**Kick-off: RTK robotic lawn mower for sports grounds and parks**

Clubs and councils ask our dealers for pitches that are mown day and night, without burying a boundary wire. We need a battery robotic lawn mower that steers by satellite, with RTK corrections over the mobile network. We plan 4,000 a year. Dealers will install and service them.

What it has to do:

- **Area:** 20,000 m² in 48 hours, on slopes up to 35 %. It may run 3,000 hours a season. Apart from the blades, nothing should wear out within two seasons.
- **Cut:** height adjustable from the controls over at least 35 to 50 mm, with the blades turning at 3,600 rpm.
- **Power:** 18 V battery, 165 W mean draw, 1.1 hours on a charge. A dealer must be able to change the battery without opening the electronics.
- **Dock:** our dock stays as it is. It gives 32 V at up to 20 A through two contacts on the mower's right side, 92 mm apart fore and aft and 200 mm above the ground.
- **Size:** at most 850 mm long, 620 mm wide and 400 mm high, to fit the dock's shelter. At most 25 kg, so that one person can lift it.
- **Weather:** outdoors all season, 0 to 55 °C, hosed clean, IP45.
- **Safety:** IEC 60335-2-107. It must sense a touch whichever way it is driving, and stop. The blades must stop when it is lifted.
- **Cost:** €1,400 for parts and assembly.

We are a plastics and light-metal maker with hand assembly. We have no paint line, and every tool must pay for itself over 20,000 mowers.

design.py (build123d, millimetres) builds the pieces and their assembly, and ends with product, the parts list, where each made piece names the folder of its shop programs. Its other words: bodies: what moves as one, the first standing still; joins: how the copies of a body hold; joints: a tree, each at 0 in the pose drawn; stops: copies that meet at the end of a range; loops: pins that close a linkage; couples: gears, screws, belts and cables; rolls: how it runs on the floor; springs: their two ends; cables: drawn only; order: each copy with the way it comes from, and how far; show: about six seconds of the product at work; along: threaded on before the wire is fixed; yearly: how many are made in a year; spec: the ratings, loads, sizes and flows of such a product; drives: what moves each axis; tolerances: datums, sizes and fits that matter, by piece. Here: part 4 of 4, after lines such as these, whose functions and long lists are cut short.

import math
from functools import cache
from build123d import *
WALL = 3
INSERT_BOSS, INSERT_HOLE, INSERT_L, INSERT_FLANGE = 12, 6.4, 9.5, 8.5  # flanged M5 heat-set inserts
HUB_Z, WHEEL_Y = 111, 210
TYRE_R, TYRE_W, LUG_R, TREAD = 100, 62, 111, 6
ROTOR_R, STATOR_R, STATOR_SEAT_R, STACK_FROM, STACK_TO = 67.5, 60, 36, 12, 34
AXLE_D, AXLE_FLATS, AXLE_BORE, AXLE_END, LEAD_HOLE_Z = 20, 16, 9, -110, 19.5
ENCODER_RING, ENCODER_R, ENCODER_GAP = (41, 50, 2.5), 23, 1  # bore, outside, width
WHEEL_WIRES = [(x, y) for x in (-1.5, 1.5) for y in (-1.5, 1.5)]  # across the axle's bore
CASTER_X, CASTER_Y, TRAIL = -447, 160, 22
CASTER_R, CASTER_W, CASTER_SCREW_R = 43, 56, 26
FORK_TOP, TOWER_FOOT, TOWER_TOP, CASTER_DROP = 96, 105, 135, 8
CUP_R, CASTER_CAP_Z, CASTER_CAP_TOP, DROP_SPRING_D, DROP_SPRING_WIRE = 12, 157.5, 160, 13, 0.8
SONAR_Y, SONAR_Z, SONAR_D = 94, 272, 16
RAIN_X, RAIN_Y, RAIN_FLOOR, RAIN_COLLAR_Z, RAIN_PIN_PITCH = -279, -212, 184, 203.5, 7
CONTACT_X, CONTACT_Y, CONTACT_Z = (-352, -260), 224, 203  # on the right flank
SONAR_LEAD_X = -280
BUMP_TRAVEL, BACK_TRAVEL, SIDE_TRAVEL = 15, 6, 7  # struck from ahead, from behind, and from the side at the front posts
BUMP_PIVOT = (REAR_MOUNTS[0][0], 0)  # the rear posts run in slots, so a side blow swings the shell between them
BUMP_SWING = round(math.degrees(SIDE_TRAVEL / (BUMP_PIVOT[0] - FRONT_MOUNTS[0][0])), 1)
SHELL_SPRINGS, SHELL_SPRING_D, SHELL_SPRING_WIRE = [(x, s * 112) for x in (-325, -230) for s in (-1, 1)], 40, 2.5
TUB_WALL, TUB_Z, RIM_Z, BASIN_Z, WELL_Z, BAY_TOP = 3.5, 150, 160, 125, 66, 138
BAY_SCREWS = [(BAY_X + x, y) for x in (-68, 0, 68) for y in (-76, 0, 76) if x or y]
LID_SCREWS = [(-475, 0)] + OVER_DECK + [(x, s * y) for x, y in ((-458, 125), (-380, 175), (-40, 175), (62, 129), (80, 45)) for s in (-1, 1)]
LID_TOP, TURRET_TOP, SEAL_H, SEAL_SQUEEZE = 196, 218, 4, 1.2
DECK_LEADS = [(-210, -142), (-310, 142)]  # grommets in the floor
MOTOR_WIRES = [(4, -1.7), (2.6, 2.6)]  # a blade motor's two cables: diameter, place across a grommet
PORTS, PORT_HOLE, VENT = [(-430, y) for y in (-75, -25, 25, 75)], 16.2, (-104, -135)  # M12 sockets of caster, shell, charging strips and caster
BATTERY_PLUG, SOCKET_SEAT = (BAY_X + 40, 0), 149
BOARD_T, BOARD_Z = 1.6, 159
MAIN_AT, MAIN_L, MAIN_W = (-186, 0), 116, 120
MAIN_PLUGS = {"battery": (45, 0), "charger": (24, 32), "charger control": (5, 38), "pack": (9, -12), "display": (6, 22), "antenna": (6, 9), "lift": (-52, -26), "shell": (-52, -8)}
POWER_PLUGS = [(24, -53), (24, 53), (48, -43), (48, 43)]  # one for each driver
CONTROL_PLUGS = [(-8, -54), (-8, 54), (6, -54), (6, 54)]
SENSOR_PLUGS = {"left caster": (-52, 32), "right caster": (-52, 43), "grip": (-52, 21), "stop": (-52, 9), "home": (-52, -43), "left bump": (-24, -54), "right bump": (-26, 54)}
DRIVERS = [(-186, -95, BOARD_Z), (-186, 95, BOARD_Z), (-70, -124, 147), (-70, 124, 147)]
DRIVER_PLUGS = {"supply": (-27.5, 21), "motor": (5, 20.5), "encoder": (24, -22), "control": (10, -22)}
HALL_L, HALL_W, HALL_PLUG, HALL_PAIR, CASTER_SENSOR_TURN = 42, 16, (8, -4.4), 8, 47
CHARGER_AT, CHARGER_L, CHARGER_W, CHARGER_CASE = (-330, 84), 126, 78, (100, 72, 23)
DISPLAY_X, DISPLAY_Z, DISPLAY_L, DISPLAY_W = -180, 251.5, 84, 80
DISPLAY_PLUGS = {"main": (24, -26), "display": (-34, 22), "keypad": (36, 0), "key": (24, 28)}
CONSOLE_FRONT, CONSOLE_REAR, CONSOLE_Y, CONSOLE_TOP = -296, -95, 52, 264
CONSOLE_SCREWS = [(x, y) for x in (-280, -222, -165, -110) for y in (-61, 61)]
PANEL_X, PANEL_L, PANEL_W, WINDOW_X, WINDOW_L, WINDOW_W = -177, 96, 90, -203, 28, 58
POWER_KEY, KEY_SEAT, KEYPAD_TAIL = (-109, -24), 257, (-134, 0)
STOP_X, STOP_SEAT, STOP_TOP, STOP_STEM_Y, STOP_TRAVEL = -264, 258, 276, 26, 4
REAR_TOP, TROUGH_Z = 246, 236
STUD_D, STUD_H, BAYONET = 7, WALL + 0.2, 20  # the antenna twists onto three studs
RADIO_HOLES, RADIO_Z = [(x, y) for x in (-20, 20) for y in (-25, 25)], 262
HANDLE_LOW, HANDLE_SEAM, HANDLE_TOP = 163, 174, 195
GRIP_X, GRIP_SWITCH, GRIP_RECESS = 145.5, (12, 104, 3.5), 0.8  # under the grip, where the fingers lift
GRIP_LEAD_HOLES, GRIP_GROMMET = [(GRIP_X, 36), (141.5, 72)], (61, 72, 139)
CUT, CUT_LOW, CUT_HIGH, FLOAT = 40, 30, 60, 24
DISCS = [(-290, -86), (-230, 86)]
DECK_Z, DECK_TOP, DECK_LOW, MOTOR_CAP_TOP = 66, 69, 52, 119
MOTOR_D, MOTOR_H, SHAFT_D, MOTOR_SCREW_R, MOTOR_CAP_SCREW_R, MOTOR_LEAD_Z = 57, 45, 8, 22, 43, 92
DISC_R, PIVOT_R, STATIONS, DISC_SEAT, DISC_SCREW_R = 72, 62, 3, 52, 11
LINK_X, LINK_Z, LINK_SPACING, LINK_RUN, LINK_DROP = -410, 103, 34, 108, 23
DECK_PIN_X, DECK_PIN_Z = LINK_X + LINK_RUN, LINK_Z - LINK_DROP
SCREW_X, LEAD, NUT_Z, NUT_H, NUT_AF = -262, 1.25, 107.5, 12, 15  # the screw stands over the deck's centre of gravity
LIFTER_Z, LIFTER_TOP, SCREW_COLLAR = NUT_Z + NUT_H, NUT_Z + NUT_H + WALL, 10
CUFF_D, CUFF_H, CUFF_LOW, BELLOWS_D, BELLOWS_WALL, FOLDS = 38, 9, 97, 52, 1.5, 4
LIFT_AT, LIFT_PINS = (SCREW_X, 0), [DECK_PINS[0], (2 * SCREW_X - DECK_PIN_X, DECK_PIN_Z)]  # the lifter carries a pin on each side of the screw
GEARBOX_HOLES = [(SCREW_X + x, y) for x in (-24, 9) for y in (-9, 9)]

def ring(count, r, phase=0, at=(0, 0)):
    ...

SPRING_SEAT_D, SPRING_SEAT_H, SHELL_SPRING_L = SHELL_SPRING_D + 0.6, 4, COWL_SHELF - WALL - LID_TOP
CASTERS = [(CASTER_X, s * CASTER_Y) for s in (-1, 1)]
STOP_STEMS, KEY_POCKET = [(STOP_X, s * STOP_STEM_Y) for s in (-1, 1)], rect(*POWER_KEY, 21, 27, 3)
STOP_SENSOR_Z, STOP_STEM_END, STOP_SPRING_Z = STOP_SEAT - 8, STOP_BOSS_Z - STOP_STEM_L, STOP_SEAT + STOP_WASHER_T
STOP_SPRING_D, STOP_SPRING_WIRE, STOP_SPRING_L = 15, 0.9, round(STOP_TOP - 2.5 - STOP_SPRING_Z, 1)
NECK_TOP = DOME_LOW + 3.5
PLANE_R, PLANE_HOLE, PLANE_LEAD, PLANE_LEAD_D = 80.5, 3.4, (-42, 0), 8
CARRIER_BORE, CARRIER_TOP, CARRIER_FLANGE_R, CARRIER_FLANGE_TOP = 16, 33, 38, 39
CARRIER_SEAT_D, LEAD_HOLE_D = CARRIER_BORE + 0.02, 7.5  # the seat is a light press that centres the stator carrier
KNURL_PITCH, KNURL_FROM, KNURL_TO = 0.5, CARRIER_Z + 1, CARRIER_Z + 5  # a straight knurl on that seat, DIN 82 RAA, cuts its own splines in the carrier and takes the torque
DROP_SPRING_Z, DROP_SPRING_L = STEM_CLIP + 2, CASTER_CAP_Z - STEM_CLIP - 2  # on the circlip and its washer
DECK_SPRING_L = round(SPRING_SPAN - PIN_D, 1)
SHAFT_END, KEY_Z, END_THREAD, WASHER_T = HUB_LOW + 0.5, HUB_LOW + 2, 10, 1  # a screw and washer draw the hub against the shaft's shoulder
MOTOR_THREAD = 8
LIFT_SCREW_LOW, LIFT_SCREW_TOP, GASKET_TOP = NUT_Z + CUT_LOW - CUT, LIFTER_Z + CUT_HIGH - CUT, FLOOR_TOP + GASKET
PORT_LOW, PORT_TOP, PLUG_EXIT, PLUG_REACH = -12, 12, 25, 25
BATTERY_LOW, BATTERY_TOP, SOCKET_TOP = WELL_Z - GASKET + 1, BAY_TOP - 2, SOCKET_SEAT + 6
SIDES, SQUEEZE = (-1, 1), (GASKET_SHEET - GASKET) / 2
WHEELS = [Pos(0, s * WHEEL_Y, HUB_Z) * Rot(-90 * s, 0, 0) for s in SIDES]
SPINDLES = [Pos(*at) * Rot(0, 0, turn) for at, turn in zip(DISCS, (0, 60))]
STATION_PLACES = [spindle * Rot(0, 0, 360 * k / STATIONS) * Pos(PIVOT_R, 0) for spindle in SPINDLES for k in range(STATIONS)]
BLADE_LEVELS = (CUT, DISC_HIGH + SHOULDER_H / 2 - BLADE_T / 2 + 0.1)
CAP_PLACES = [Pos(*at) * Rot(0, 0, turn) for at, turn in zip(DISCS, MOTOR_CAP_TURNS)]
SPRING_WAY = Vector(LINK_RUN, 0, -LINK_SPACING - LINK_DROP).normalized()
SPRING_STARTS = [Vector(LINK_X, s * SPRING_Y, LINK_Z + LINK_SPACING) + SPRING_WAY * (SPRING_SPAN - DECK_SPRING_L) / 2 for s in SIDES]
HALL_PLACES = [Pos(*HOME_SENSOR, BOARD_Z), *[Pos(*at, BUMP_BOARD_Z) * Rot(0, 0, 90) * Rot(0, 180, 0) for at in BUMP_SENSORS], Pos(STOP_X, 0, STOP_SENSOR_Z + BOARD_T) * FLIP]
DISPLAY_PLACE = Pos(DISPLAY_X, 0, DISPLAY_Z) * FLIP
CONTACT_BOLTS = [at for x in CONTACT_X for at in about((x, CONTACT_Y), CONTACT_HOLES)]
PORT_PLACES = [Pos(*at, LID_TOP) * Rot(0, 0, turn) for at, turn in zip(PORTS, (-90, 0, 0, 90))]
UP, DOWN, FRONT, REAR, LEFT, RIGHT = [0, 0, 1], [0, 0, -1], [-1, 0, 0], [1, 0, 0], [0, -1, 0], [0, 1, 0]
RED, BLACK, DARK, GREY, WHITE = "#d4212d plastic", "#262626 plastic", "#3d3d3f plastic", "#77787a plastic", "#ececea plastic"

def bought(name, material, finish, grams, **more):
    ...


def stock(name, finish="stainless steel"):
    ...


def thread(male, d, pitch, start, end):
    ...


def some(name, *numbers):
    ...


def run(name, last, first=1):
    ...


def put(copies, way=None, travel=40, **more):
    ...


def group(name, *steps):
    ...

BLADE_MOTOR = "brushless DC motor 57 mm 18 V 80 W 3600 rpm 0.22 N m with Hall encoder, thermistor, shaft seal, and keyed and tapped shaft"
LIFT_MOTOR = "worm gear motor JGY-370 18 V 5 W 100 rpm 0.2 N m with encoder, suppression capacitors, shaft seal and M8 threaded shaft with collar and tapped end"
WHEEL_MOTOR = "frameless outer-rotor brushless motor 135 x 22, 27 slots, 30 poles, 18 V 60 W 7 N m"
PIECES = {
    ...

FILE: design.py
    "Wheel motor stator": bought(WHEEL_MOTOR, "electrical steel M400-50A", "copper", 1350),
    "Wheel motor rotor": bought(WHEEL_MOTOR, "mild steel S235", "steel", 460),
    "Wheel encoder head": bought("absolute magnetic encoder read head 5 V, three commutation outputs with programmable zero", "PA6", BLACK, 4),  # the driver sets the zero against the windings once the wheel is shut
    "Wheel encoder ring": bought("magnetic encoder ring 41 x 50 x 2.5", "ferrite", DARK, 6),
    "Shield bearing inner": bought("sealed ball bearing 6003-2RS", "bearing steel 100Cr6", "steel", 13),
    "Shield bearing outer": bought("sealed ball bearing 6003-2RS", "bearing steel 100Cr6", "steel", 26),
    "Drum bearing inner": bought("sealed ball bearing 6002-2RS", "bearing steel 100Cr6", "steel", 10),
    "Drum bearing outer": bought("sealed ball bearing 6002-2RS", "bearing steel 100Cr6", "steel", 20),
    "Caster bearing inner": bought("sealed ball bearing 608-2RS, stainless", "stainless steel 420", "stainless steel", 4),
    "Caster bearing outer": bought("sealed ball bearing 608-2RS, stainless", "stainless steel 420", "stainless steel", 8),
    "Caster shim": bought("shim ring 8 x 12 x 1", "stainless steel 304", "stainless steel", 0.5),
    "Stem washer": bought("shim ring DIN 988 10 x 16 x 1", "stainless steel 304", "stainless steel", 1),
    "Lift sensor": bought("linear Hall sensor 3.3 V 60 mV/mT, potted IP67, flange type with moulded lead, element 3 mm from its face", "PA6", BLACK, 6),
    "Grip switch": bought("ribbon switch IP67 24 V 0.1 A, 12 x 104 x 3.5, 5 N, with screw tabs, 8k2 end resistor and moulded lead", "PA6", BLACK, 5),
    "Shell buffer": bought("rubber buffer sleeve 11 x 25 x 17, 60 Shore A", "rubber EPDM", "black rubber", 8),
    "Lift bellows": bought("bellows, cuffs of 38 mm, 52 mm outside, 29 to 63 mm long", "rubber EPDM", "black rubber", 14),
    "Bellows clamp": bought("ear clamp 40.5 x 7 x 0.6", "stainless steel 304", "stainless steel", 5),
    "Thermal pad": bought("silicone thermal gap pad 50 x 3, 3 W/mK", "silicone", "#9aa0a8 plastic", 16),
    "Hub key": bought("parallel key DIN 6885 A 2 x 2 x 8", "stainless steel 316", "stainless steel", 0.3),
    "Shaft seal": bought("radial shaft seal DIN 3760 20 x 30 x 7", "rubber NBR", "black rubber", 5),
    "Drum O-ring": stock("ORING 132x2", "black rubber"),
    "Cap O-ring": stock("ORING 66x2", "black rubber"),
    "Motor O-ring": stock("ORING 51x1.5", "black rubber"),
    "Stop O-ring": stock("ORING 6x1.5", "black rubber"),
    "Axle circlip": bought("circlip DIN 471 17 x 1", "spring steel", "blackened steel", 1, flexible=True),
    "Stem circlip": bought("circlip DIN 471 10 x 1", "stainless spring steel 301", "stainless steel", 0.4, flexible=True),
    "Pin clip": {**stock("DIN6799 7"), "flexible": True},
    "Caster bush": bought("flanged polymer plain bearing 10 x 12 x 10", "acetal (POM)", DARK, 1),
    "Blade motor": bought(BLADE_MOTOR, "aluminium A380", "aluminium", 660, threads=[thread(False, 4, 0.7, (*at, 0), (*at, MOTOR_THREAD)) for at in ring(4, MOTOR_SCREW_R, 45)]),
    "Blade motor shaft": bought(BLADE_MOTOR, "stainless steel 420", "steel", 31, threads=[thread(False, 4, 0.7, (0, 0, SHAFT_END), (0, 0, SHAFT_END + END_THREAD))]),
    "Lift gearmotor": bought(LIFT_MOTOR, "zinc", "zinc steel", 165, threads=[thread(False, 3, 0.5, (*at, GASKET_TOP), (*at, GASKET_TOP + 6)) for at in GEARBOX_HOLES]),
    "Lift screw": bought(LIFT_MOTOR, "stainless steel 303", "stainless steel", 28, threads=[thread(True, 8, LEAD, (0, 0, LIFT_SCREW_LOW), (0, 0, LIFT_SCREW_TOP)), thread(False, 4, 0.7, (0, 0, LIFT_SCREW_LOW), (0, 0, LIFT_SCREW_LOW + END_THREAD + 1))]),
    "Stop screw, nylon patch": bought("shoulder screw ISO 7379 6 x 60 M5", "stainless steel 304", "stainless steel", 17, threads=[thread(True, 5, 0.8, (0, 0, 0), (0, 0, -9.5))]),
    "Mount washer": bought("mudguard washer 5.3 x 45 x 1.5", "stainless steel 304", "stainless steel", 18),
    "Slot washer": bought("penny washer 4.3 x 20 x 1.5", "stainless steel 304", "blackened steel", 3.5),
    **{f"{use} washer": bought("washer ISO 7093 4", "stainless steel 304", "stainless steel", 0.8) for use in ("Hub", "Lift", "Neck")},
    "Stop washer": bought("washer ISO 7093 6", "stainless steel 304", "stainless steel", 2.8),
    "Sealing washer": bought("bonded EPDM sealing washer 4.3 x 9 x 1.5", "stainless steel 304", "stainless steel", 0.4),
    "Strip sleeve": bought("brass spacer 4.3 x 7 x 3", "brass C360", "nickel", 0.6),
    "Strip washer": stock("ISO7089 M4"),
    "Ring terminal": bought("crimp ring terminal M4, 2.5 mm2", "copper", "nickel", 1),
    "Home magnet": stock("MAGNET 10x4", "nickel"),
    "Stop magnet": stock("MAGNET 10x4", "nickel"),
    "Magnet": stock("MAGNET 6x3", "nickel"),
    "Rain sensor pin": bought("knurled contact pin 2.5 x 16 with collar", "stainless steel 316", "stainless steel", 0.7),
    "Insert": bought("flanged knurled heat-set insert M5 x 9.5", "brass C360", "brass", 1.1, threads=[thread(False, 5, 0.8, (0, 0, 0), (0, 0, -INSERT_L))]),
    "Clamp bolt, thread lock": stock("ISO4762 M5x35"),
    "Shield screw, thread lock": stock("ISO4762 M4x12"),
    "Hub screw, nylon patch": stock("ISO7380 M5x12", "blackened steel"),
    "Antenna lock screw": stock("ISO7380 M5x12", "blackened steel"),
    "Hub end screw, thread lock": stock("ISO7380 M4x10"),
    "Lift end screw, thread lock": stock("ISO7380 M4x10"),
    "Motor cap screw, thread lock": stock("ISO7380 M4x12"),
    "Caster cap screw": stock("TAPPING 2.9x13"),
    "Gearmotor screw, thread lock": stock("ISO7045 M3x10"),
    "Strip nut": stock("ISO10511 M4"),
    "Cover screw": stock("TAPPING 4.2x22"),
    "Shell screw": stock("TAPPING 4.2x19"),
    "Grip screw": stock("TAPPING 4.2x25"),
    "Handle screw": stock("TAPPING 4.2x38"),
    "Strip screw": stock("ISO7380 M4x12"),
    "Motor screw, thread lock": stock("ISO7380 M4x10"),
    "Disc screw, thread lock": stock("ISO7380 M4x10"),
    **{f"{use} screw": stock("TAPPING 2.9x9.5") for use in ("Sensor", "Board", "Display", "Socket", "Receiver", "Antenna", "Caster", "Switch")},
    **{f"{use} screw": stock("TAPPING 4.2x16") for use in ("Battery cover", "Console", "Rear cover", "Neck", "Block", "Guard", "Mount", "Sensor cover", "Fender")},
}
BODIES = {
    "chassis": ["Chassis tub-1"],
    "shell": ["Cowl-1", "Bumper-1", "Hood-1", "Sensor cover-1", "Fender left-1", "Fender right-1", *some("Magnet", 3, 4), *run("Shell screw", 8), *run("Sensor cover screw", 4), *run("Ultrasonic sensor", 2), *run("Fender screw", 6), *run("Rain sensor pin", 2), *run("Charging strip", 2), *run("Strip screw", 4), *run("Strip sleeve", 4), *run("Strip washer", 2), *run("Ring terminal", 2), *run("Strip nut", 4)],
    "stop button": ["Stop button-1", "Stop magnet-1", *some("Insert", 10, 11), *run("Stop screw, nylon patch", 2)],
    "lift screw": ["Lift screw-1", "Lift washer-1", "Lift end screw, thread lock-1"],
    "lift nut": ["Lift nut-1"],
    "lifter": ["Deck lifter-1", "Bellows clamp-2"],
    "lower link": ["Deck link-1"],
    "upper link": ["Deck link-2"],
    "deck": ["Deck-1", "Side guard left-1", "Side guard right-1", "Home magnet-1", *run("Motor O-ring", 2), *run("Guard screw", 6), *run("Blade motor", 2), *run("Motor screw, thread lock", 8), *run("Cap O-ring", 2), *run("Thermal pad", 2), *run("Motor cap", 2), *run("Motor cap screw, thread lock", 6), *run("Cap grommet", 2), *some("Clevis pin", 3, 4, 7), *some("Pin clip", 3, 4, 7)],
}
JOINTS = [
    {"name": "bump", "type": "turn-slide", "on": "chassis", "moves": "shell", "at": [*BUMP_PIVOT, LID_TOP + 6], "axis": REAR, "about": UP, "range": {"slide": [-BACK_TRAVEL, BUMP_TRAVEL], "turn": [-BUMP_SWING, BUMP_SWING]}},
    {"name": "stop", "type": "slide", "on": "chassis", "moves": "stop button", "at": [STOP_X, 0, STOP_SEAT], "axis": DOWN, "range": [0, STOP_TRAVEL]},
    {"name": "cutting height", "type": "slide", "on": "chassis", "moves": "lift nut", "at": [*LIFT_AT, NUT_Z], "axis": UP, "range": [CUT_LOW - CUT, CUT_HIGH - CUT], "after": {"deck float": 0}},
    {"name": "lift screw", "type": "hinge", "on": "chassis", "moves": "lift screw", "at": [SCREW_X, 0, TUB_Z], "axis": UP},
    {"name": "deck float", "type": "slide", "on": "lift nut", "moves": "lifter", "at": [*LIFT_AT, LIFTER_Z], "axis": UP, "range": [0, FLOAT], "after": {"cutting height": 0}, "holds_by": "load"},
    {"name": "upper link", "type": "hinge", "on": "chassis", "moves": "upper link", "at": [LINK_X, 0, LINK_Z + LINK_SPACING], "axis": LEFT},
    {"name": "lower link", "type": "hinge", "on": "chassis", "moves": "lower link", "at": [LINK_X, 0, LINK_Z], "axis": LEFT},
    {"name": "deck pin", "type": "hinge", "on": "upper link", "moves": "deck", "at": [DECK_PIN_X, 0, DECK_PIN_Z + LINK_SPACING], "axis": LEFT},
]
JOINS = [
    *[[insert, seat, "press"] for insert, seat in zip(run("Insert", 11), ["Chassis tub-1"] * 8 + ["Rear cover-1"] + ["Stop button-1"] * 2)],  # set hot
    *[[bush, "Chassis tub-1", "press"] for bush in run("Caster bush", 4) + run("Shell buffer", 2)],
    *[[f"Caster bearing outer-{n}", f"Caster wheel half-{n}", "press"] for n in range(1, 5)],
    *[[grommet, "Chassis tub-1", "snap"] for grommet in run("Floor grommet", 2) + run("Wheel lead grommet", 2) + ["Grip grommet-1"]],
    ["Bellows clamp-1", "Lift bellows-1", "crimp"],
    ["Antenna grommet-1", "Chassis cover-1", "snap"],
    ["Vent-1", "Chassis cover-1", "snap"],
    ["Battery pad-1", "Battery-1", "glue"],
    ["Display-1", "Display board-1", "glue"],  # display and window are held by adhesive tape
    ["Display window-1", "Console-1", "glue"],
    ["Keypad-1", "Console-1", "glue"],
    ["GNSS antenna-1", "Ground plane-1", "glue"],
    ["Home magnet-1", "Motor cap-1", "glue"],
    *[[magnet, "Cowl-1", "glue"] for magnet in some("Magnet", 3, 4)],
    ["Stop magnet-1", "Stop button-1", "glue"],
    *[[sensor, "Sensor cover-1", "snap"] for sensor in run("Ultrasonic sensor", 2)],
    *[[pin, "Cowl-1", "press"] for pin in run("Rain sensor pin", 2)],
]
DRIVES = [{"joint": "cutting height", "by": ["Lift gearmotor-1", "Lift screw-1"], "rated": 150, "peak": 300, "speed": 2, "brake": True}]  # no brake of its own: worm and screw lock themselves
STOPS = [
    {"joint": "stop", "at": 0, "between": ["Stop screw, nylon patch-1", "Console-1"]},
    {"joint": "stop", "at": STOP_TRAVEL, "between": ["Stop button-1", "Console-1"]},
    {"joint": "cutting height", "at": CUT_LOW - CUT, "between": ["Lift nut-1", "Lift washer-1"]},
    {"joint": "cutting height", "at": CUT_HIGH - CUT, "between": ["Lift nut-1", "Lift screw-1"]},
    {"joint": "deck float", "at": 0, "between": ["Deck lifter-1", "Lift nut-1"]},
    {"joint": "deck float", "at": FLOAT, "between": ["Deck lifter-1", "Chassis tub-1"]},
]
WHEEL_GROUPS, CASTER_GROUPS, DISC_GROUPS = [], [], []
for n, (side, s) in enumerate(zip(("left", "right"), SIDES), 1):
    out, back, one = [0, s, 0], [0, -s, 0], lambda *names: [f"{name}-{n}" for name in names]
    caster, stations = CASTERS[n - 1], range(STATIONS * (n - 1) + 1, STATIONS * n + 1)
    shield_screws, hub_screws, disc_screws = run("Shield screw, thread lock", 6 * n, 6 * n - 5), run("Hub screw, nylon patch", 5 * n, 5 * n - 4), run("Disc screw, thread lock", 3 * n, 3 * n - 2)
    halves, ball_screws, inners, outers, shims = (some(name, 2 * n - 1, 2 * n) for name in ("Caster wheel half", "Caster screw", "Caster bearing inner", "Caster bearing outer", "Caster shim"))
    BODIES[f"{side} wheel"] = one("Motor drum", "Wheel motor rotor", "End shield", "Wheel encoder ring", "Shaft seal", "Drum O-ring", "Tyre", "Hub cover", "Shield bearing outer", "Drum bearing outer") + shield_screws + hub_screws
    BODIES[f"{side} fork"] = one("Caster fork", "Caster stem", "Stem circlip", "Stem washer", "Magnet") + [f"Clevis pin-{4 + n}", f"Pin clip-{4 + n}"] + inners + shims
    BODIES[f"{side} caster wheel"] = halves + ball_screws + outers
    BODIES[f"{side} disc"] = one("Blade motor shaft", "Hub key", "Disc hub", "Hub washer", "Hub end screw, thread lock", "Cutting disc") + disc_screws + some("Blade screw, thread lock", *stations) + some("Fixing disc", *stations)
    JOINTS += [
        {"name": f"{side} wheel", "type": "hinge", "on": "chassis", "moves": f"{side} wheel", "at": [0, s * (WHEEL_Y + TYRE_W / 2), HUB_Z], "axis": LEFT},
        {"name": f"{side} caster", "type": "turn-slide", "on": "chassis", "moves": f"{side} fork", "at": [*caster, TOWER_TOP], "axis": UP, "range": {"slide": [-CASTER_DROP, 0], "turn": [-180, 180]}, "lifted": True, "holds_by": "load"},  # it swivels without end
        {"name": f"{side} caster wheel", "type": "hinge", "on": f"{side} fork", "moves": f"{side} caster wheel", "at": [caster[0] + TRAIL, caster[1], CASTER_R], "axis": LEFT},
        {"name": f"{side} disc", "type": "hinge", "on": "deck", "moves": f"{side} disc", "at": [*DISCS[n - 1], DECK_TOP], "axis": UP},
    ]
    for layer, z in enumerate(BLADE_LEVELS):
        for k in stations:
            number, pivot = k + 2 * STATIONS * layer, STATION_PLACES[k - 1].position
            BODIES[f"blade {number}"] = [f"Blade-{number}"]
            JOINTS.append({"name": f"blade {number}", "type": "hinge", "on": f"{side} disc", "moves": f"blade {number}", "at": [pivot.X, pivot.Y, z], "axis": UP})
    JOINS += [[*one(a, b), how] for a, b, how in (
        ("Stator carrier", "Wheel axle", "press"), ("Wheel motor stator", "Stator carrier", "glue"), ("Wheel encoder head", "Stator carrier", "glue"),
        ("Shield bearing inner", "Wheel axle", "press"), ("Drum bearing inner", "Wheel axle", "press"),  # push fits, as these rings stand still
        ("Shield bearing outer", "End shield", "glue"), ("Drum bearing outer", "Motor drum", "glue"), ("Wheel motor rotor", "Motor drum", "glue"), ("Wheel encoder ring", "End shield", "glue"),
        ("Shaft seal", "End shield", "press"), ("Axle grommet", "Wheel axle", "press"), ("Axle plug", "Wheel axle", "press"), ("Cap grommet", "Motor cap", "snap"),
        ("Hub key", "Blade motor shaft", "press"), ("Caster stem", "Caster fork", "press"), ("Magnet", "Caster stem", "glue"))]
    DRIVES += [
        {"joint": f"{side} wheel", "by": one("Wheel motor stator", "Wheel motor rotor"), "rated": 7, "peak": 14, "speed": 415, "brake": False},
        {"joint": f"{side} disc", "by": one("Blade motor", "Blade motor shaft"), "rated": 0.21, "peak": 0.45, "speed": 21600, "brake": False},
    ]
    WHEEL_GROUPS += [
        group(f"{side} shield", put(one("End shield")), put(one("Shield bearing inner", "Shield bearing outer"), out), put(one("Shaft seal"), back), put(one("Wheel encoder ring"), out), put(one("Drum O-ring"), out)),
        group(f"{side} stator", put(one("Stator carrier")), put(one("Wheel motor stator"), back), put(one("Wheel encoder head"), back)),
        group(f"{side} drum", put(one("Motor drum")), put(one("Drum bearing inner", "Drum bearing outer"), back, 60), put(one("Wheel motor rotor"), back, 60)),
        group(f"{side} wheel", put(one("Wheel axle")), put(f"@{side} shield", out, 80), put(one("Axle circlip"), out, 50), put(one("Axle grommet"), [0, 0, -s], 20), put(f"@{side} stator", out, 60), put(f"@{side} drum", out, 70),
              put(shield_screws, back), put(one("Axle plug"), back, 20), put(one("Tyre"), out, 80), put(one("Hub cover"), out), put(hub_screws, out)),
    ]
    CASTER_GROUPS += [
        group(f"{side} ball", put(halves[0]), put(halves[1], RIGHT), put(ball_screws[0], LEFT), put(ball_screws[1], RIGHT),
              *[step for k, way in enumerate((LEFT, RIGHT)) for step in (put([inners[k], outers[k]], way), put(shims[k], way))]),
        group(f"{side} caster", put(one("Caster fork")), put(one("Caster stem"), UP), put(f"@{side} ball", DOWN, 80), put(f"Clevis pin-{4 + n}", RIGHT, 80), put(f"Pin clip-{4 + n}", FRONT, 50)),
    ]
    DISC_GROUPS += [
        group(f"{side} disc", put(one("Cutting disc")), put(some("Blade", *stations), DOWN), put(some("Blade screw, thread lock", *stations), DOWN), put(some("Blade", *[k + 2 * STATIONS for k in stations]), UP), put(some("Fixing disc", *stations), UP)),
    ]

ORDER = [
    *WHEEL_GROUPS, *CASTER_GROUPS, *DISC_GROUPS,
    group("deck", put("Deck-1"), put(run("Motor O-ring", 2), UP), *[put([f"Blade motor-{n}", f"Blade motor shaft-{n}"], UP, 80) for n in (1, 2)], put(run("Motor screw, thread lock", 8), DOWN), put(run("Cap O-ring", 2), UP, 70),
          put(run("Thermal pad", 2), UP), put(run("Motor cap", 2), UP, 70), put(run("Motor cap screw, thread lock", 6), DOWN), *[put(f"Cap grommet-{n}", (cap * Pos(1, 0)).position - cap.position, 20) for n, cap in enumerate(CAP_PLACES, 1)],
          put("Home magnet-1", UP), *[put(f"Hub key-{n}", (spindle * Pos(1, 0)).position - spindle.position, 10) for n, spindle in enumerate(SPINDLES, 1)],
          put(run("Disc hub", 2), DOWN), put(run("Hub washer", 2), DOWN), put(run("Hub end screw, thread lock", 2), DOWN),
          put(["Side guard left-1", "Side guard right-1"], UP, 60), put(run("Guard screw", 6), UP)),
    group("lifter", put("Lift bellows-1"), put("Bellows clamp-1", UP), put("Bellows clamp-2", DOWN), put("Deck lifter-1", DOWN, 60)),
    group("antenna", put("Antenna neck-1"), put("RTK receiver-1", UP, 60), put(run("Receiver screw", 4), UP, 60), put("Ground plane-1", UP), put("GNSS antenna-1", UP), put("Antenna cap-1", UP), put(run("Antenna screw", 6), DOWN),
          put(run("Neck washer", 3), DOWN), put(run("Neck screw", 3), DOWN)),
    group("rear cover", put("Rear cover-1"), put("Insert-9", UP)),
    group("stop button", put("Stop button-1"), put(some("Insert", 10, 11), DOWN), put("Stop magnet-1", DOWN)),
    group("display", put("Display board-1"), put("Display-1", UP)),
    group("console", put("Console-1"), put("Display window-1", UP), put("Keypad-1", UP), put("Power key-1", UP), put("Key nut-1", DOWN, 70),
          put(run("Stop O-ring", 2), UP), put(run("Stop washer", 2), UP), put(run("Stop spring", 2), UP), put("@stop button", UP),
          put(run("Stop screw, nylon patch", 2), DOWN, 80), put("Hall sensor board-4", DOWN, 70), put(some("Sensor screw", 7, 8), DOWN, 70), put("@display", DOWN, 70), put(run("Display screw", 4), DOWN, 70)),
    group("cover", put("Chassis cover-1"), put(["Antenna grommet-1", "Vent-1", "Charge socket-1", *run("Signal socket", 3)], UP), put(run("Socket nut", 4), DOWN, 50),
          put(some("Hall sensor board", 2, 3), DOWN, 50), put(run("Sensor screw", 6, 3), DOWN, 50), put("Console gasket-1", UP),
          put("@console", UP), put(run("Console screw", len(CONSOLE_SCREWS)), DOWN, 60), put("@rear cover", UP, 90), put(run("Sealing washer", 4), DOWN, 80), put(run("Rear cover screw", 4), DOWN, 80)),
    group("battery", put("Battery-1"), put("Battery pad-1", UP)),
    group("handle", put("Handle-1"), put("Handle base-1", DOWN), put(run("Grip screw", 2), DOWN), put("Grip switch-1", DOWN), put(run("Switch screw", 2), DOWN)),
    group("rear bumper", put("Rear bar-1"), put(["Rear block left-1", "Rear block right-1"], REAR), put(run("Block screw", 4), FRONT)),
    group("sensor cover", put("Sensor cover-1"), put(run("Ultrasonic sensor", 2), FRONT)),
    group("cowl", put("Cowl-1"), put(some("Magnet", 3, 4), DOWN, 70), put(run("Rain sensor pin", 2), UP, 50), put(run("Strip sleeve", 4), UP), put(run("Charging strip", 2), UP), put(run("Strip screw", 4), UP),
          put(run("Strip washer", 2) + run("Ring terminal", 2), DOWN, 50), put(run("Strip nut", 4), DOWN, 50), put("@sensor cover", UP), put(run("Sensor cover screw", 4), DOWN, 90)),
    put("Chassis tub-1"), put(run("Insert", 8), DOWN, 90), put(some("Caster bush", 1, 2), DOWN), put(some("Caster bush", 3, 4), UP), put(run("Floor grommet", 2), UP), put("Wheel lead grommet-1", LEFT, 20), put("Wheel lead grommet-2", RIGHT, 20), put("Grip grommet-1", REAR, 60),
    put("Battery socket-1", UP), put(run("Socket screw", 2), UP), put(["Charger gasket-1", "Gearmotor gasket-1"], UP),
    put(["Lift gearmotor-1", "Lift screw-1"], UP, 90), put(run("Gearmotor screw, thread lock", 4), DOWN, 90), put("@lifter", DOWN, 90), put("Lift nut-1", DOWN, 70), put("Lift washer-1", DOWN, 60), put("Lift end screw, thread lock-1", DOWN, 60),
    put(some("Axle clamp", 1, 2), DOWN, 70), put("@left wheel", DOWN, 120), put("@right wheel", DOWN, 120), put(some("Axle clamp", 3, 4), DOWN, 70), put(run("Clamp bolt, thread lock", 8), DOWN, 80),
    put(["Main board-1", "Charger-1", *run("Motor driver board", 4), "Hall sensor board-1"], UP, 60), put(run("Board screw", 24) + run("Sensor screw", 2), UP, 50),
    put("Deck link-2", DOWN, 80), put(run("Deck spring", 2), DOWN, 90), put("Clevis pin-2", RIGHT, 75), put("Pin clip-2", FRONT, 30), put("Deck link-1", DOWN, 80), put("Clevis pin-1", RIGHT, 75), put("Pin clip-1", FRONT, 30),
    put("@deck", DOWN, 90), put(some("Clevis pin", 3, 4), path=[[0, 75, 0], [0, 0, 3], [0, 190, 0]]), put(some("Pin clip", 3, 4), FRONT, 25), put("Clevis pin-7", path=[[0, -75, 0], [0, 0, 3], [0, -190, 0]]), put("Pin clip-7", FRONT, 25),
    put("@handle", UP, 60), put("@rear bumper", DOWN, 90), put(run("Handle screw", 4), DOWN, 100), put("Chassis seal-1", UP), put("@cover", UP, 70), put(run("Cover screw", len(LID_SCREWS)), DOWN, 170),
    put("@left caster", DOWN, 70), put("@right caster", DOWN, 70), put(run("Stem circlip", 2), UP), put(some("Magnet", 1, 2), UP), put(run("Stem washer", 2), UP), put(run("Drop spring", 2), UP),
    put(run("Caster cap", 2), UP), put(run("Lift sensor", 2), UP), put(run("Caster cap screw", 4), UP),
    put(run("Shell spring", 4) + run("Shell buffer", 2), UP), put("@cowl", UP, 200), put(run("Mount washer", 2) + run("Slot washer", 2), UP), put(run("Mount screw", 4), UP), put(["Charge plug-1", *run("Signal plug", 3)], UP),
    put("@antenna", UP, turn={"at": [0, 0, TROUGH_Z], "axis": UP, "angle": BAYONET}), put("Antenna lock screw-1", UP, 20),
    put("Hood-1", UP, 130), put("Bumper-1", DOWN, 170), put(run("Shell screw", 8), DOWN),
    put(["Fender left-1", "Fender right-1"], UP), put(run("Fender screw", 6), UP),

    put("@left disc", DOWN), put("@right disc", DOWN), put(run("Disc screw, thread lock", 6), DOWN), put("@battery", DOWN, 90), put("Battery gasket-1", DOWN), put("Battery cover-1", DOWN), put(run("Battery cover screw", len(BAY_SCREWS)), DOWN),
]


def lead(d, finish, *way):
    """A cable by its corners, each rounded to four diameters and a half; a name says which body carries the corners after it."""
    body, corners = "chassis", []
    for step in way:
        if isinstance(step, str):
            body = step
        else:
            corners.append((body, Vector(step)))
    runs = [b - a for (_, a), (_, b) in zip(corners, corners[1:])]
    through = [(*corners[0], runs[0])]
    for k, ((body, spot), before, after) in enumerate(zip(corners[1:], runs, runs[1:])):
        room = before.length * (0.48 if k else 0.95), after.length * (0.48 if k < len(runs) - 2 else 0.95)
        reach = min(4.5 * d * math.tan(math.radians(before.get_angle(after)) / 2), *room)
        if reach > 0.2:
            through.append((body, spot - before.normalized() * reach, before))
        through.append((body, spot + after.normalized() * reach, after))
    through.append((*corners[-1], runs[-1]))
    return {"d": d, "finish": finish, "through": [[body, [round(v, 2) for v in spot], [round(v, 3) for v in way.normalized()]] for body, spot, way in through]}


def plug(board, at, height, shift=(0, 0)):
    """From a height over a socket straight down into it."""
    spot = (board * Pos(at[0] + shift[0], at[1] + shift[1], BOARD_T)).position
    return [(spot.X, spot.Y, height), spot]


def within(place, *points):
    return [(place * Pos(point)).position for point in points]


def hall_lead(board, run):
    return within(board, (*HALL_PLUG, BOARD_T + 2), (HALL_PLUG[0], -run, BOARD_T + 2))


def to_plug(port, shift):
    """Under the cowl's front edge, and up into an angled plug."""
    rows = (116, LID_TOP + 10), (80, LID_TOP + 6), (58, LID_TOP + 6), (36, LID_TOP + PLUG_EXIT), (PLUG_REACH, LID_TOP + PLUG_EXIT)
    return [(port[0] + x, port[1] + shift, z) for x, z in rows]


def from_socket(port, depth):
    return [(*port, LID_TOP + PORT_LOW), (*port, depth)]


# Rails
#   18 V (15 to 20), 30 A fuse: battery pack, socket, main board; from there a 10 A fuse and one cable to each driver, and a 3 A fuse to the converter and the lift
#   the power key switches the pack's protection board and the charger, by way of the display board and the main board
#   32 V, 20 A: charging strips, M12 plug, charger; 20 V, 25 A fuse: charger to the main board. The strips are dead off the dock
#   the controller sets the charging current by the pack's voltage and temperature, over the charger's control cable
#   5 V, 3 A: main board's step-down converter, for the RTK receiver and, by a resettable fuse, the ultrasonic sensors
#   3.3 V, 0.8 A: main board's regulator, for controller, inertial sensor, display board, Hall boards and the lift encoder; a second one feeds the sensors outside the seal
#   12 V, 5 V and 3.3 V: made on each driver, for its gates, the motor's encoder and its controller
# Drives
#   left and right blade motor, 10 A peak: drivers 1 and 2; phase cable, and cable of Halls and thermistor, through cap and floor, with slack for the deck's travel
#   left and right wheel motor, 8 A peak: drivers 3 and 4; three phase wires and the encoder cable through the axle
#   lift motor, limited to 0.65 A: H-bridge on the main board; one cable with its encoder. Its screw locks itself; the other motors brake electrically
# Inputs of the main board
#   Hall boards 1 (deck at home), 2 and 3 (shell bumped, and from where), 4 (stop button, two channels); one cable each
#   lift sensors over the casters: an M12 plug each; grip switch: one cable through the handle and the tub's rear wall
#   the stop button drops the latched ENABLE line, which cuts off and shorts all four motors and stops the lift
#   both casters together, or the grip switch, drop the latched BLADES line, which does so to the blade motors. A lost magnet, or an open or shorted lead, acts alike
#   one caster alone drops in any hollow of the lawn: the controller reads each, and stops the mower if one stays down or the chassis tilts with it
#   ultrasonic sensors and rain pins: the shell's M12 plug; keypad and LCD: display board; RTK receiver: serial line; pack thermistor
# Each lead from the cover lies in a loop, so that it is plugged with the cover held 200 mm above the tub; the antenna's has another in its neck
MAIN, JACKET, PLUS, TRUNK = Pos(*MAIN_AT, BOARD_Z), "black rubber", "red rubber", LID_TOP - 14
CHARGER_FRONT, CHARGER_REAR, CHARGER_Z = CHARGER_AT[0] - CHARGER_CASE[0] / 2, CHARGER_AT[0] + CHARGER_CASE[0] / 2, GASKET_TOP + 12
BATTERY_MOUTH, BETWEEN_SPRINGS = BOARD_Z + BOARD_T + 4.1, (SHELL_SPRINGS[0][0] + SHELL_SPRINGS[2][0]) / 2
CASTER_LOOPS = [(-420, -125, 170), (-335, -135, 170), (-320, -40, TRUNK + 2), (-275, 32, TRUNK + 2)], [(-410, 135, 170), (-345, 138, TRUNK + 1), (-300, 60, TRUNK + 1)]


def level(z, *places):
    return [(x, y, z) for x, y in places]


CABLES = [
    lead(2, JACKET, (BATTERY_PLUG[0], -10, SOCKET_TOP), (BATTERY_PLUG[0], -10, TRUNK + 2), *plug(MAIN, MAIN_PLUGS["pack"], TRUNK + 2)),
    lead(3.5, JACKET, *level(166, (SCREW_X - 74, 0), (SCREW_X - 90, 0), (SCREW_X - 90, -30)), (-300, -26, 177), *plug(MAIN, MAIN_PLUGS["lift"], 177)),
    lead(3, JACKET, *level(CHARGER_Z, (CHARGER_REAR, 100), (-256, 100)), (-232, 82, TRUNK + 6), *plug(MAIN, MAIN_PLUGS["charger control"], TRUNK + 6)),
    lead(2.8, JACKET, *hall_lead(HALL_PLACES[0], 18), (-245, -104, 172), *plug(MAIN, SENSOR_PLUGS["home"], 172)),
    lead(4.5, JACKET, *from_socket(PORTS[1], 163), *level(163, (-400, -95), (-350, -100)), (-335, -42, 172), (-262, -36, TRUNK + 1), *plug(MAIN, MAIN_PLUGS["shell"], TRUNK + 1)),
    lead(2.8, JACKET, *hall_lead(HALL_PLACES[3], 16), *level(239, (-232, 16), (-140, 14)), *level(226, (-140, -12), (-200, -12)), *plug(MAIN, SENSOR_PLUGS["stop"], 226)),
    lead(3.5, JACKET, *plug(DISPLAY_PLACE, DISPLAY_PLUGS["main"], 232)[::-1], (-246, 34, 232), (-246, -34, 220), (-168, -34, 216), *plug(MAIN, MAIN_PLUGS["display"], 216)),
    lead(0.6, "white plastic", *plug(DISPLAY_PLACE, DISPLAY_PLUGS["display"], 242)[::-1], *[(x, -DISPLAY_PLUGS["display"][1], z) for x, z in ((-227, 242), (-227, 256), (WINDOW_X - 17, 256))]),
    lead(0.3, "white plastic", (*KEYPAD_TAIL, CONSOLE_TOP - 0.8), (*KEYPAD_TAIL, DISPLAY_Z - 2.6), (DISPLAY_X + DISPLAY_PLUGS["keypad"][0], 0, DISPLAY_Z - 2.6)),
    lead(2, JACKET, (*POWER_KEY, 239), (*POWER_KEY, 229), *plug(DISPLAY_PLACE, DISPLAY_PLUGS["key"], 229)),
    lead(4, JACKET, *plug(MAIN, MAIN_PLUGS["antenna"], TRUNK)[::-1], *level(TRUNK, (-120, 18), (-62, 30)), *level(204, (-20, 42), (42, 42), (42, -42)), *level(196, (-36, -42), (-36, 0), (0, 0)),
         *level(254, (0, 0), (0, 42)), *level(288, (0, 44), (42, 16), (30, -36), (0, -36), (0, 0)), (0, 0, RADIO_Z + BOARD_T + 9)),
    lead(1.1, JACKET, (-15, 0, RADIO_Z + 6), (*PLANE_LEAD, RADIO_Z + 6), (*PLANE_LEAD, NECK_TOP + 5), (-30, 0, NECK_TOP + 5)),
    lead(2.4, JACKET, (*GRIP_LEAD_HOLES[0], HANDLE_LOW + GRIP_RECESS), *level(HANDLE_TOP - 11, *GRIP_LEAD_HOLES), *level(GRIP_GROMMET[2], GRIP_LEAD_HOLES[1], (36, GRIP_GROMMET[1])),
         *level(177, (36, 56), (-120, 24)), (-150, 15, 177), *plug(MAIN, SENSOR_PLUGS["grip"], 177)),
]
for n, s in enumerate(SIDES):
    colour, wheel, cap, floor, side = (JACKET, PLUS)[n], WHEELS[n], CAP_PLACES[n], DECK_LEADS[n], ("left", "right")[n]
    disc_driver, wheel_driver, bump_lead = Pos(DRIVERS[n]), Pos(DRIVERS[n + 2]), hall_lead(HALL_PLACES[1 + n], 16)
    CABLES += [
        lead(5, colour, *[(x, -3.6 * s, z) for x, z in ((BATTERY_PLUG[0], SOCKET_TOP), (BATTERY_PLUG[0], 177), (-50, 177), (-90, BATTERY_MOUTH), (MAIN_AT[0] + MAIN_L / 2, BATTERY_MOUTH))]),
        lead(4, colour, *[(x, y + 2.5 * s, z) for x, y, z in ((CHARGER_REAR, 66, CHARGER_Z), (-256, 66, CHARGER_Z), (-228, 60, 180), (-216, 32, 185), (-196, 32, 210))], *plug(MAIN, MAIN_PLUGS["charger"], 210, (3.6 * s, 0))),
        lead(3.2, colour, "shell", *[(CONTACT_BOLTS[2 * n + 1][0], y, CONTACT_Z - WALL - 2.6) for y in (CONTACT_Y - 15, 188)], "chassis", *level(LID_TOP + 14, (BETWEEN_SPRINGS + 3 * s, 150), (BETWEEN_SPRINGS + 3 * s, 80 - 2 * s), (-314, 80 - 2 * s)), *to_plug(PORTS[2], 1.7 * s)),
        lead(3.2, colour, *from_socket((PORTS[2][0] - 1.7 * s, PORTS[2][1] + 1.7 * s), CHARGER_Z + 1.7 * s), *level(CHARGER_Z + 1.7 * s, (-405, -14), (-364, -14), (-364, 26), (-408, 44), (-408, 84), (CHARGER_FRONT, 84))),
        lead(2.8, JACKET, (*CASTERS[n], CASTER_CAP_TOP + 7), (*CASTERS[n], LID_TOP), *within(PORT_PLACES[3 * n], (PLUG_REACH + 18, 0, PLUG_EXIT), (PLUG_REACH, 0, PLUG_EXIT))),
        lead(2.8, JACKET, *from_socket(PORTS[3 * n], 170), *CASTER_LOOPS[n], *plug(MAIN, SENSOR_PLUGS[f"{side} caster"], CASTER_LOOPS[n][-1][2])),
        lead(2.8, JACKET, *bump_lead, *level(175, (-126, bump_lead[1].Y), (-72, bump_lead[1].Y), (-72, 88 * s), (-204, 88 * s)), *plug(MAIN, SENSOR_PLUGS[f"{side} bump"], 175)),
        lead(2, JACKET, "shell", (-314, s * SONAR_Y, SONAR_Z), (SONAR_LEAD_X, s * SONAR_Y, SONAR_Z), (SONAR_LEAD_X, s * SONAR_Y, 222), "chassis", (-316, 72 * s, 220), *to_plug(PORTS[1], 1 + s)),
        lead(1.2, colour, "shell", *[(RAIN_X + s * RAIN_PIN_PITCH / 2, y, z) for y, z in ((RAIN_Y, RAIN_FLOOR - 5), (RAIN_Y, 172), (-192, 172))], "chassis",
             *level(LID_TOP + 8, (BETWEEN_SPRINGS + s, -176), (BETWEEN_SPRINGS + s, -80 + s), (-314, -80 + s)), *to_plug(PORTS[1], 0.6 * s - 2.4)),
    ]
    for k, driver in ((n, disc_driver), (n + 2, wheel_driver)):
        CABLES.append(lead(5, JACKET, *plug(MAIN, POWER_PLUGS[k], TRUNK + 1)[::-1], *plug(driver, DRIVER_PLUGS["supply"], TRUNK + 1)))
        CABLES.append(lead(3, JACKET, *plug(MAIN, CONTROL_PLUGS[k], TRUNK - 4)[::-1], *plug(driver, DRIVER_PLUGS["control"], TRUNK - 4)))
    for (d, across), socket in zip(MOTOR_WIRES, ("motor", "encoder")):
        outward = within(cap, (MOTOR_D / 2, across, MOTOR_LEAD_Z), (56, across, MOTOR_LEAD_Z))
        CABLES.append(lead(d, JACKET, "deck", *outward, "chassis", *[(floor[0], floor[1] - s * across, z) for z in (MOTOR_LEAD_Z + 10, TRUNK - 5)], *plug(disc_driver, DRIVER_PLUGS[socket], TRUNK - 5)))
    for (x, y), (across, rise, socket) in zip(WHEEL_WIRES, ((0, -2.6, "encoder"), (-1.9, -0.6, "motor"), (1.9, -0.6, "motor"), (0, -0.6, "motor"))):
        end = [(across, 28, LEAD_HOLE_Z + 1), (across, 28, STACK_FROM - 3), (across, 43, STACK_FROM - 3)] if socket == "motor" else [(0, 17, LEAD_HOLE_Z + 1.6), (ENCODER_R, 17, LEAD_HOLE_Z + 1.6), (ENCODER_R, 7, LEAD_HOLE_Z + 1.6)]
        bore = within(wheel, *end[::-1], (across, rise, end[0][2]), (across, rise, -30), (x, y, -70), (x, y, 75 - s * y - WHEEL_Y))
        CABLES.append(lead(1.8, JACKET, *bore, (bore[-1].X, bore[-1].Y, TRUNK - 12), *plug(wheel_driver, DRIVER_PLUGS[socket], TRUNK - 12, (2.1 * across, 0))))

product = {
    "name": "Mission RTK robotic lawn mower",
    "yearly": 4000,
    "pieces": PIECES,
    "bodies": BODIES,
    "joins": JOINS,
    "joints": JOINTS,
    "stops": STOPS,
    "loops": [{"between": ["lower link", "deck"], "at": [DECK_PIN_X, 0, DECK_PIN_Z], "axis": LEFT}, {"between": ["lifter", "deck"], "type": "slot", "along": REAR, "at": [LIFT_PINS[1][0], 0, DECK_PIN_Z], "axis": LEFT}],
    "couples": [{"follows": "lift screw", "drive": "cutting height", "ratio": -360 / LEAD, "between": ["Lift screw-1", "Lift nut-1"]}],
    "springs": [
        *[{"copy": f"Shell spring-{n}", "from": ["chassis", [*at, LID_TOP]], "to": ["shell", [*at, LID_TOP + SHELL_SPRING_L]]} for n, at in enumerate(SHELL_SPRINGS, 1)],
        *[{"copy": f"Drop spring-{n}", "from": [f"{side} fork", [*at, DROP_SPRING_Z]], "to": ["chassis", [*at, CASTER_CAP_Z]]} for n, side, at in zip((1, 2), ("left", "right"), CASTERS)],
        {"copy": "Lift bellows-1", "from": ["lifter", [*LIFT_AT, CUFF_LOW]], "to": ["chassis", [*LIFT_AT, TUB_Z]]},
        *[{"copy": f"Deck spring-{n}", "from": ["chassis", list(start)], "to": ["deck", list(start + SPRING_WAY * DECK_SPRING_L)]} for n, start in enumerate(SPRING_STARTS, 1)],
        *[{"copy": f"Stop spring-{n}", "from": ["chassis", [*at, STOP_SPRING_Z]], "to": ["stop button", [*at, STOP_SPRING_Z + STOP_SPRING_L]]} for n, at in enumerate(STOP_STEMS, 1)],
    ],
    "drives": DRIVES,
    "rolls": {"along": FRONT, "wheels": [["left wheel", "Tyre-1"], ["right wheel", "Tyre-2"], ["left caster wheel", "Caster wheel half-1", "Caster wheel half-2"], ["right caster wheel", "Caster wheel half-3", "Caster wheel half-4"]]},
    "cables": CABLES,
    "order": ORDER,
    "tolerances": {
        "Wheel axle": {"features": [{"at": [CARRIER_SEAT_D / 2, 0, z], "size": "js7"} for z in (KNURL_FROM, CARRIER_TOP - 1)]},  # the carrier's seat, before it is knurled
        "Stator carrier": {"features": [{"at": [CARRIER_BORE / 2, 0, CARRIER_TOP - 1], "size": "H7"}]},
    },
    "show": [
        {"move": {"cutting height": CUT_HIGH - CUT, "deck float": 0}, "seconds": 1},
        {"move": {"cutting height": CUT_LOW - CUT, "deck float": 0, "left disc": 720, "right disc": -720}, "seconds": 1.2},
        {"move": {"roll": 600, "left disc": 2880, "right disc": -2880}, "seconds": 2.2, "steady": True},
        {"move": {"bump.slide": BUMP_TRAVEL, "left disc": 3240, "right disc": -3240}, "seconds": 0.3},
        {"move": {"bump.slide": 0, "roll": 400, "left caster.turn": 180, "right caster.turn": -180, "left disc": 4320, "right disc": -4320}, "seconds": 1.2},
        {"move": {"stop": STOP_TRAVEL}, "seconds": 0.3},
    ],
    "spec": {"size": [762, 555, None], "grams": 21800, "volts": 18, "watts": 165, "ip": 45, "run_hours": 1.1, "use": "vehicle, outdoor, wet", "celsius": [0, 55], "rpm": 3600},
}
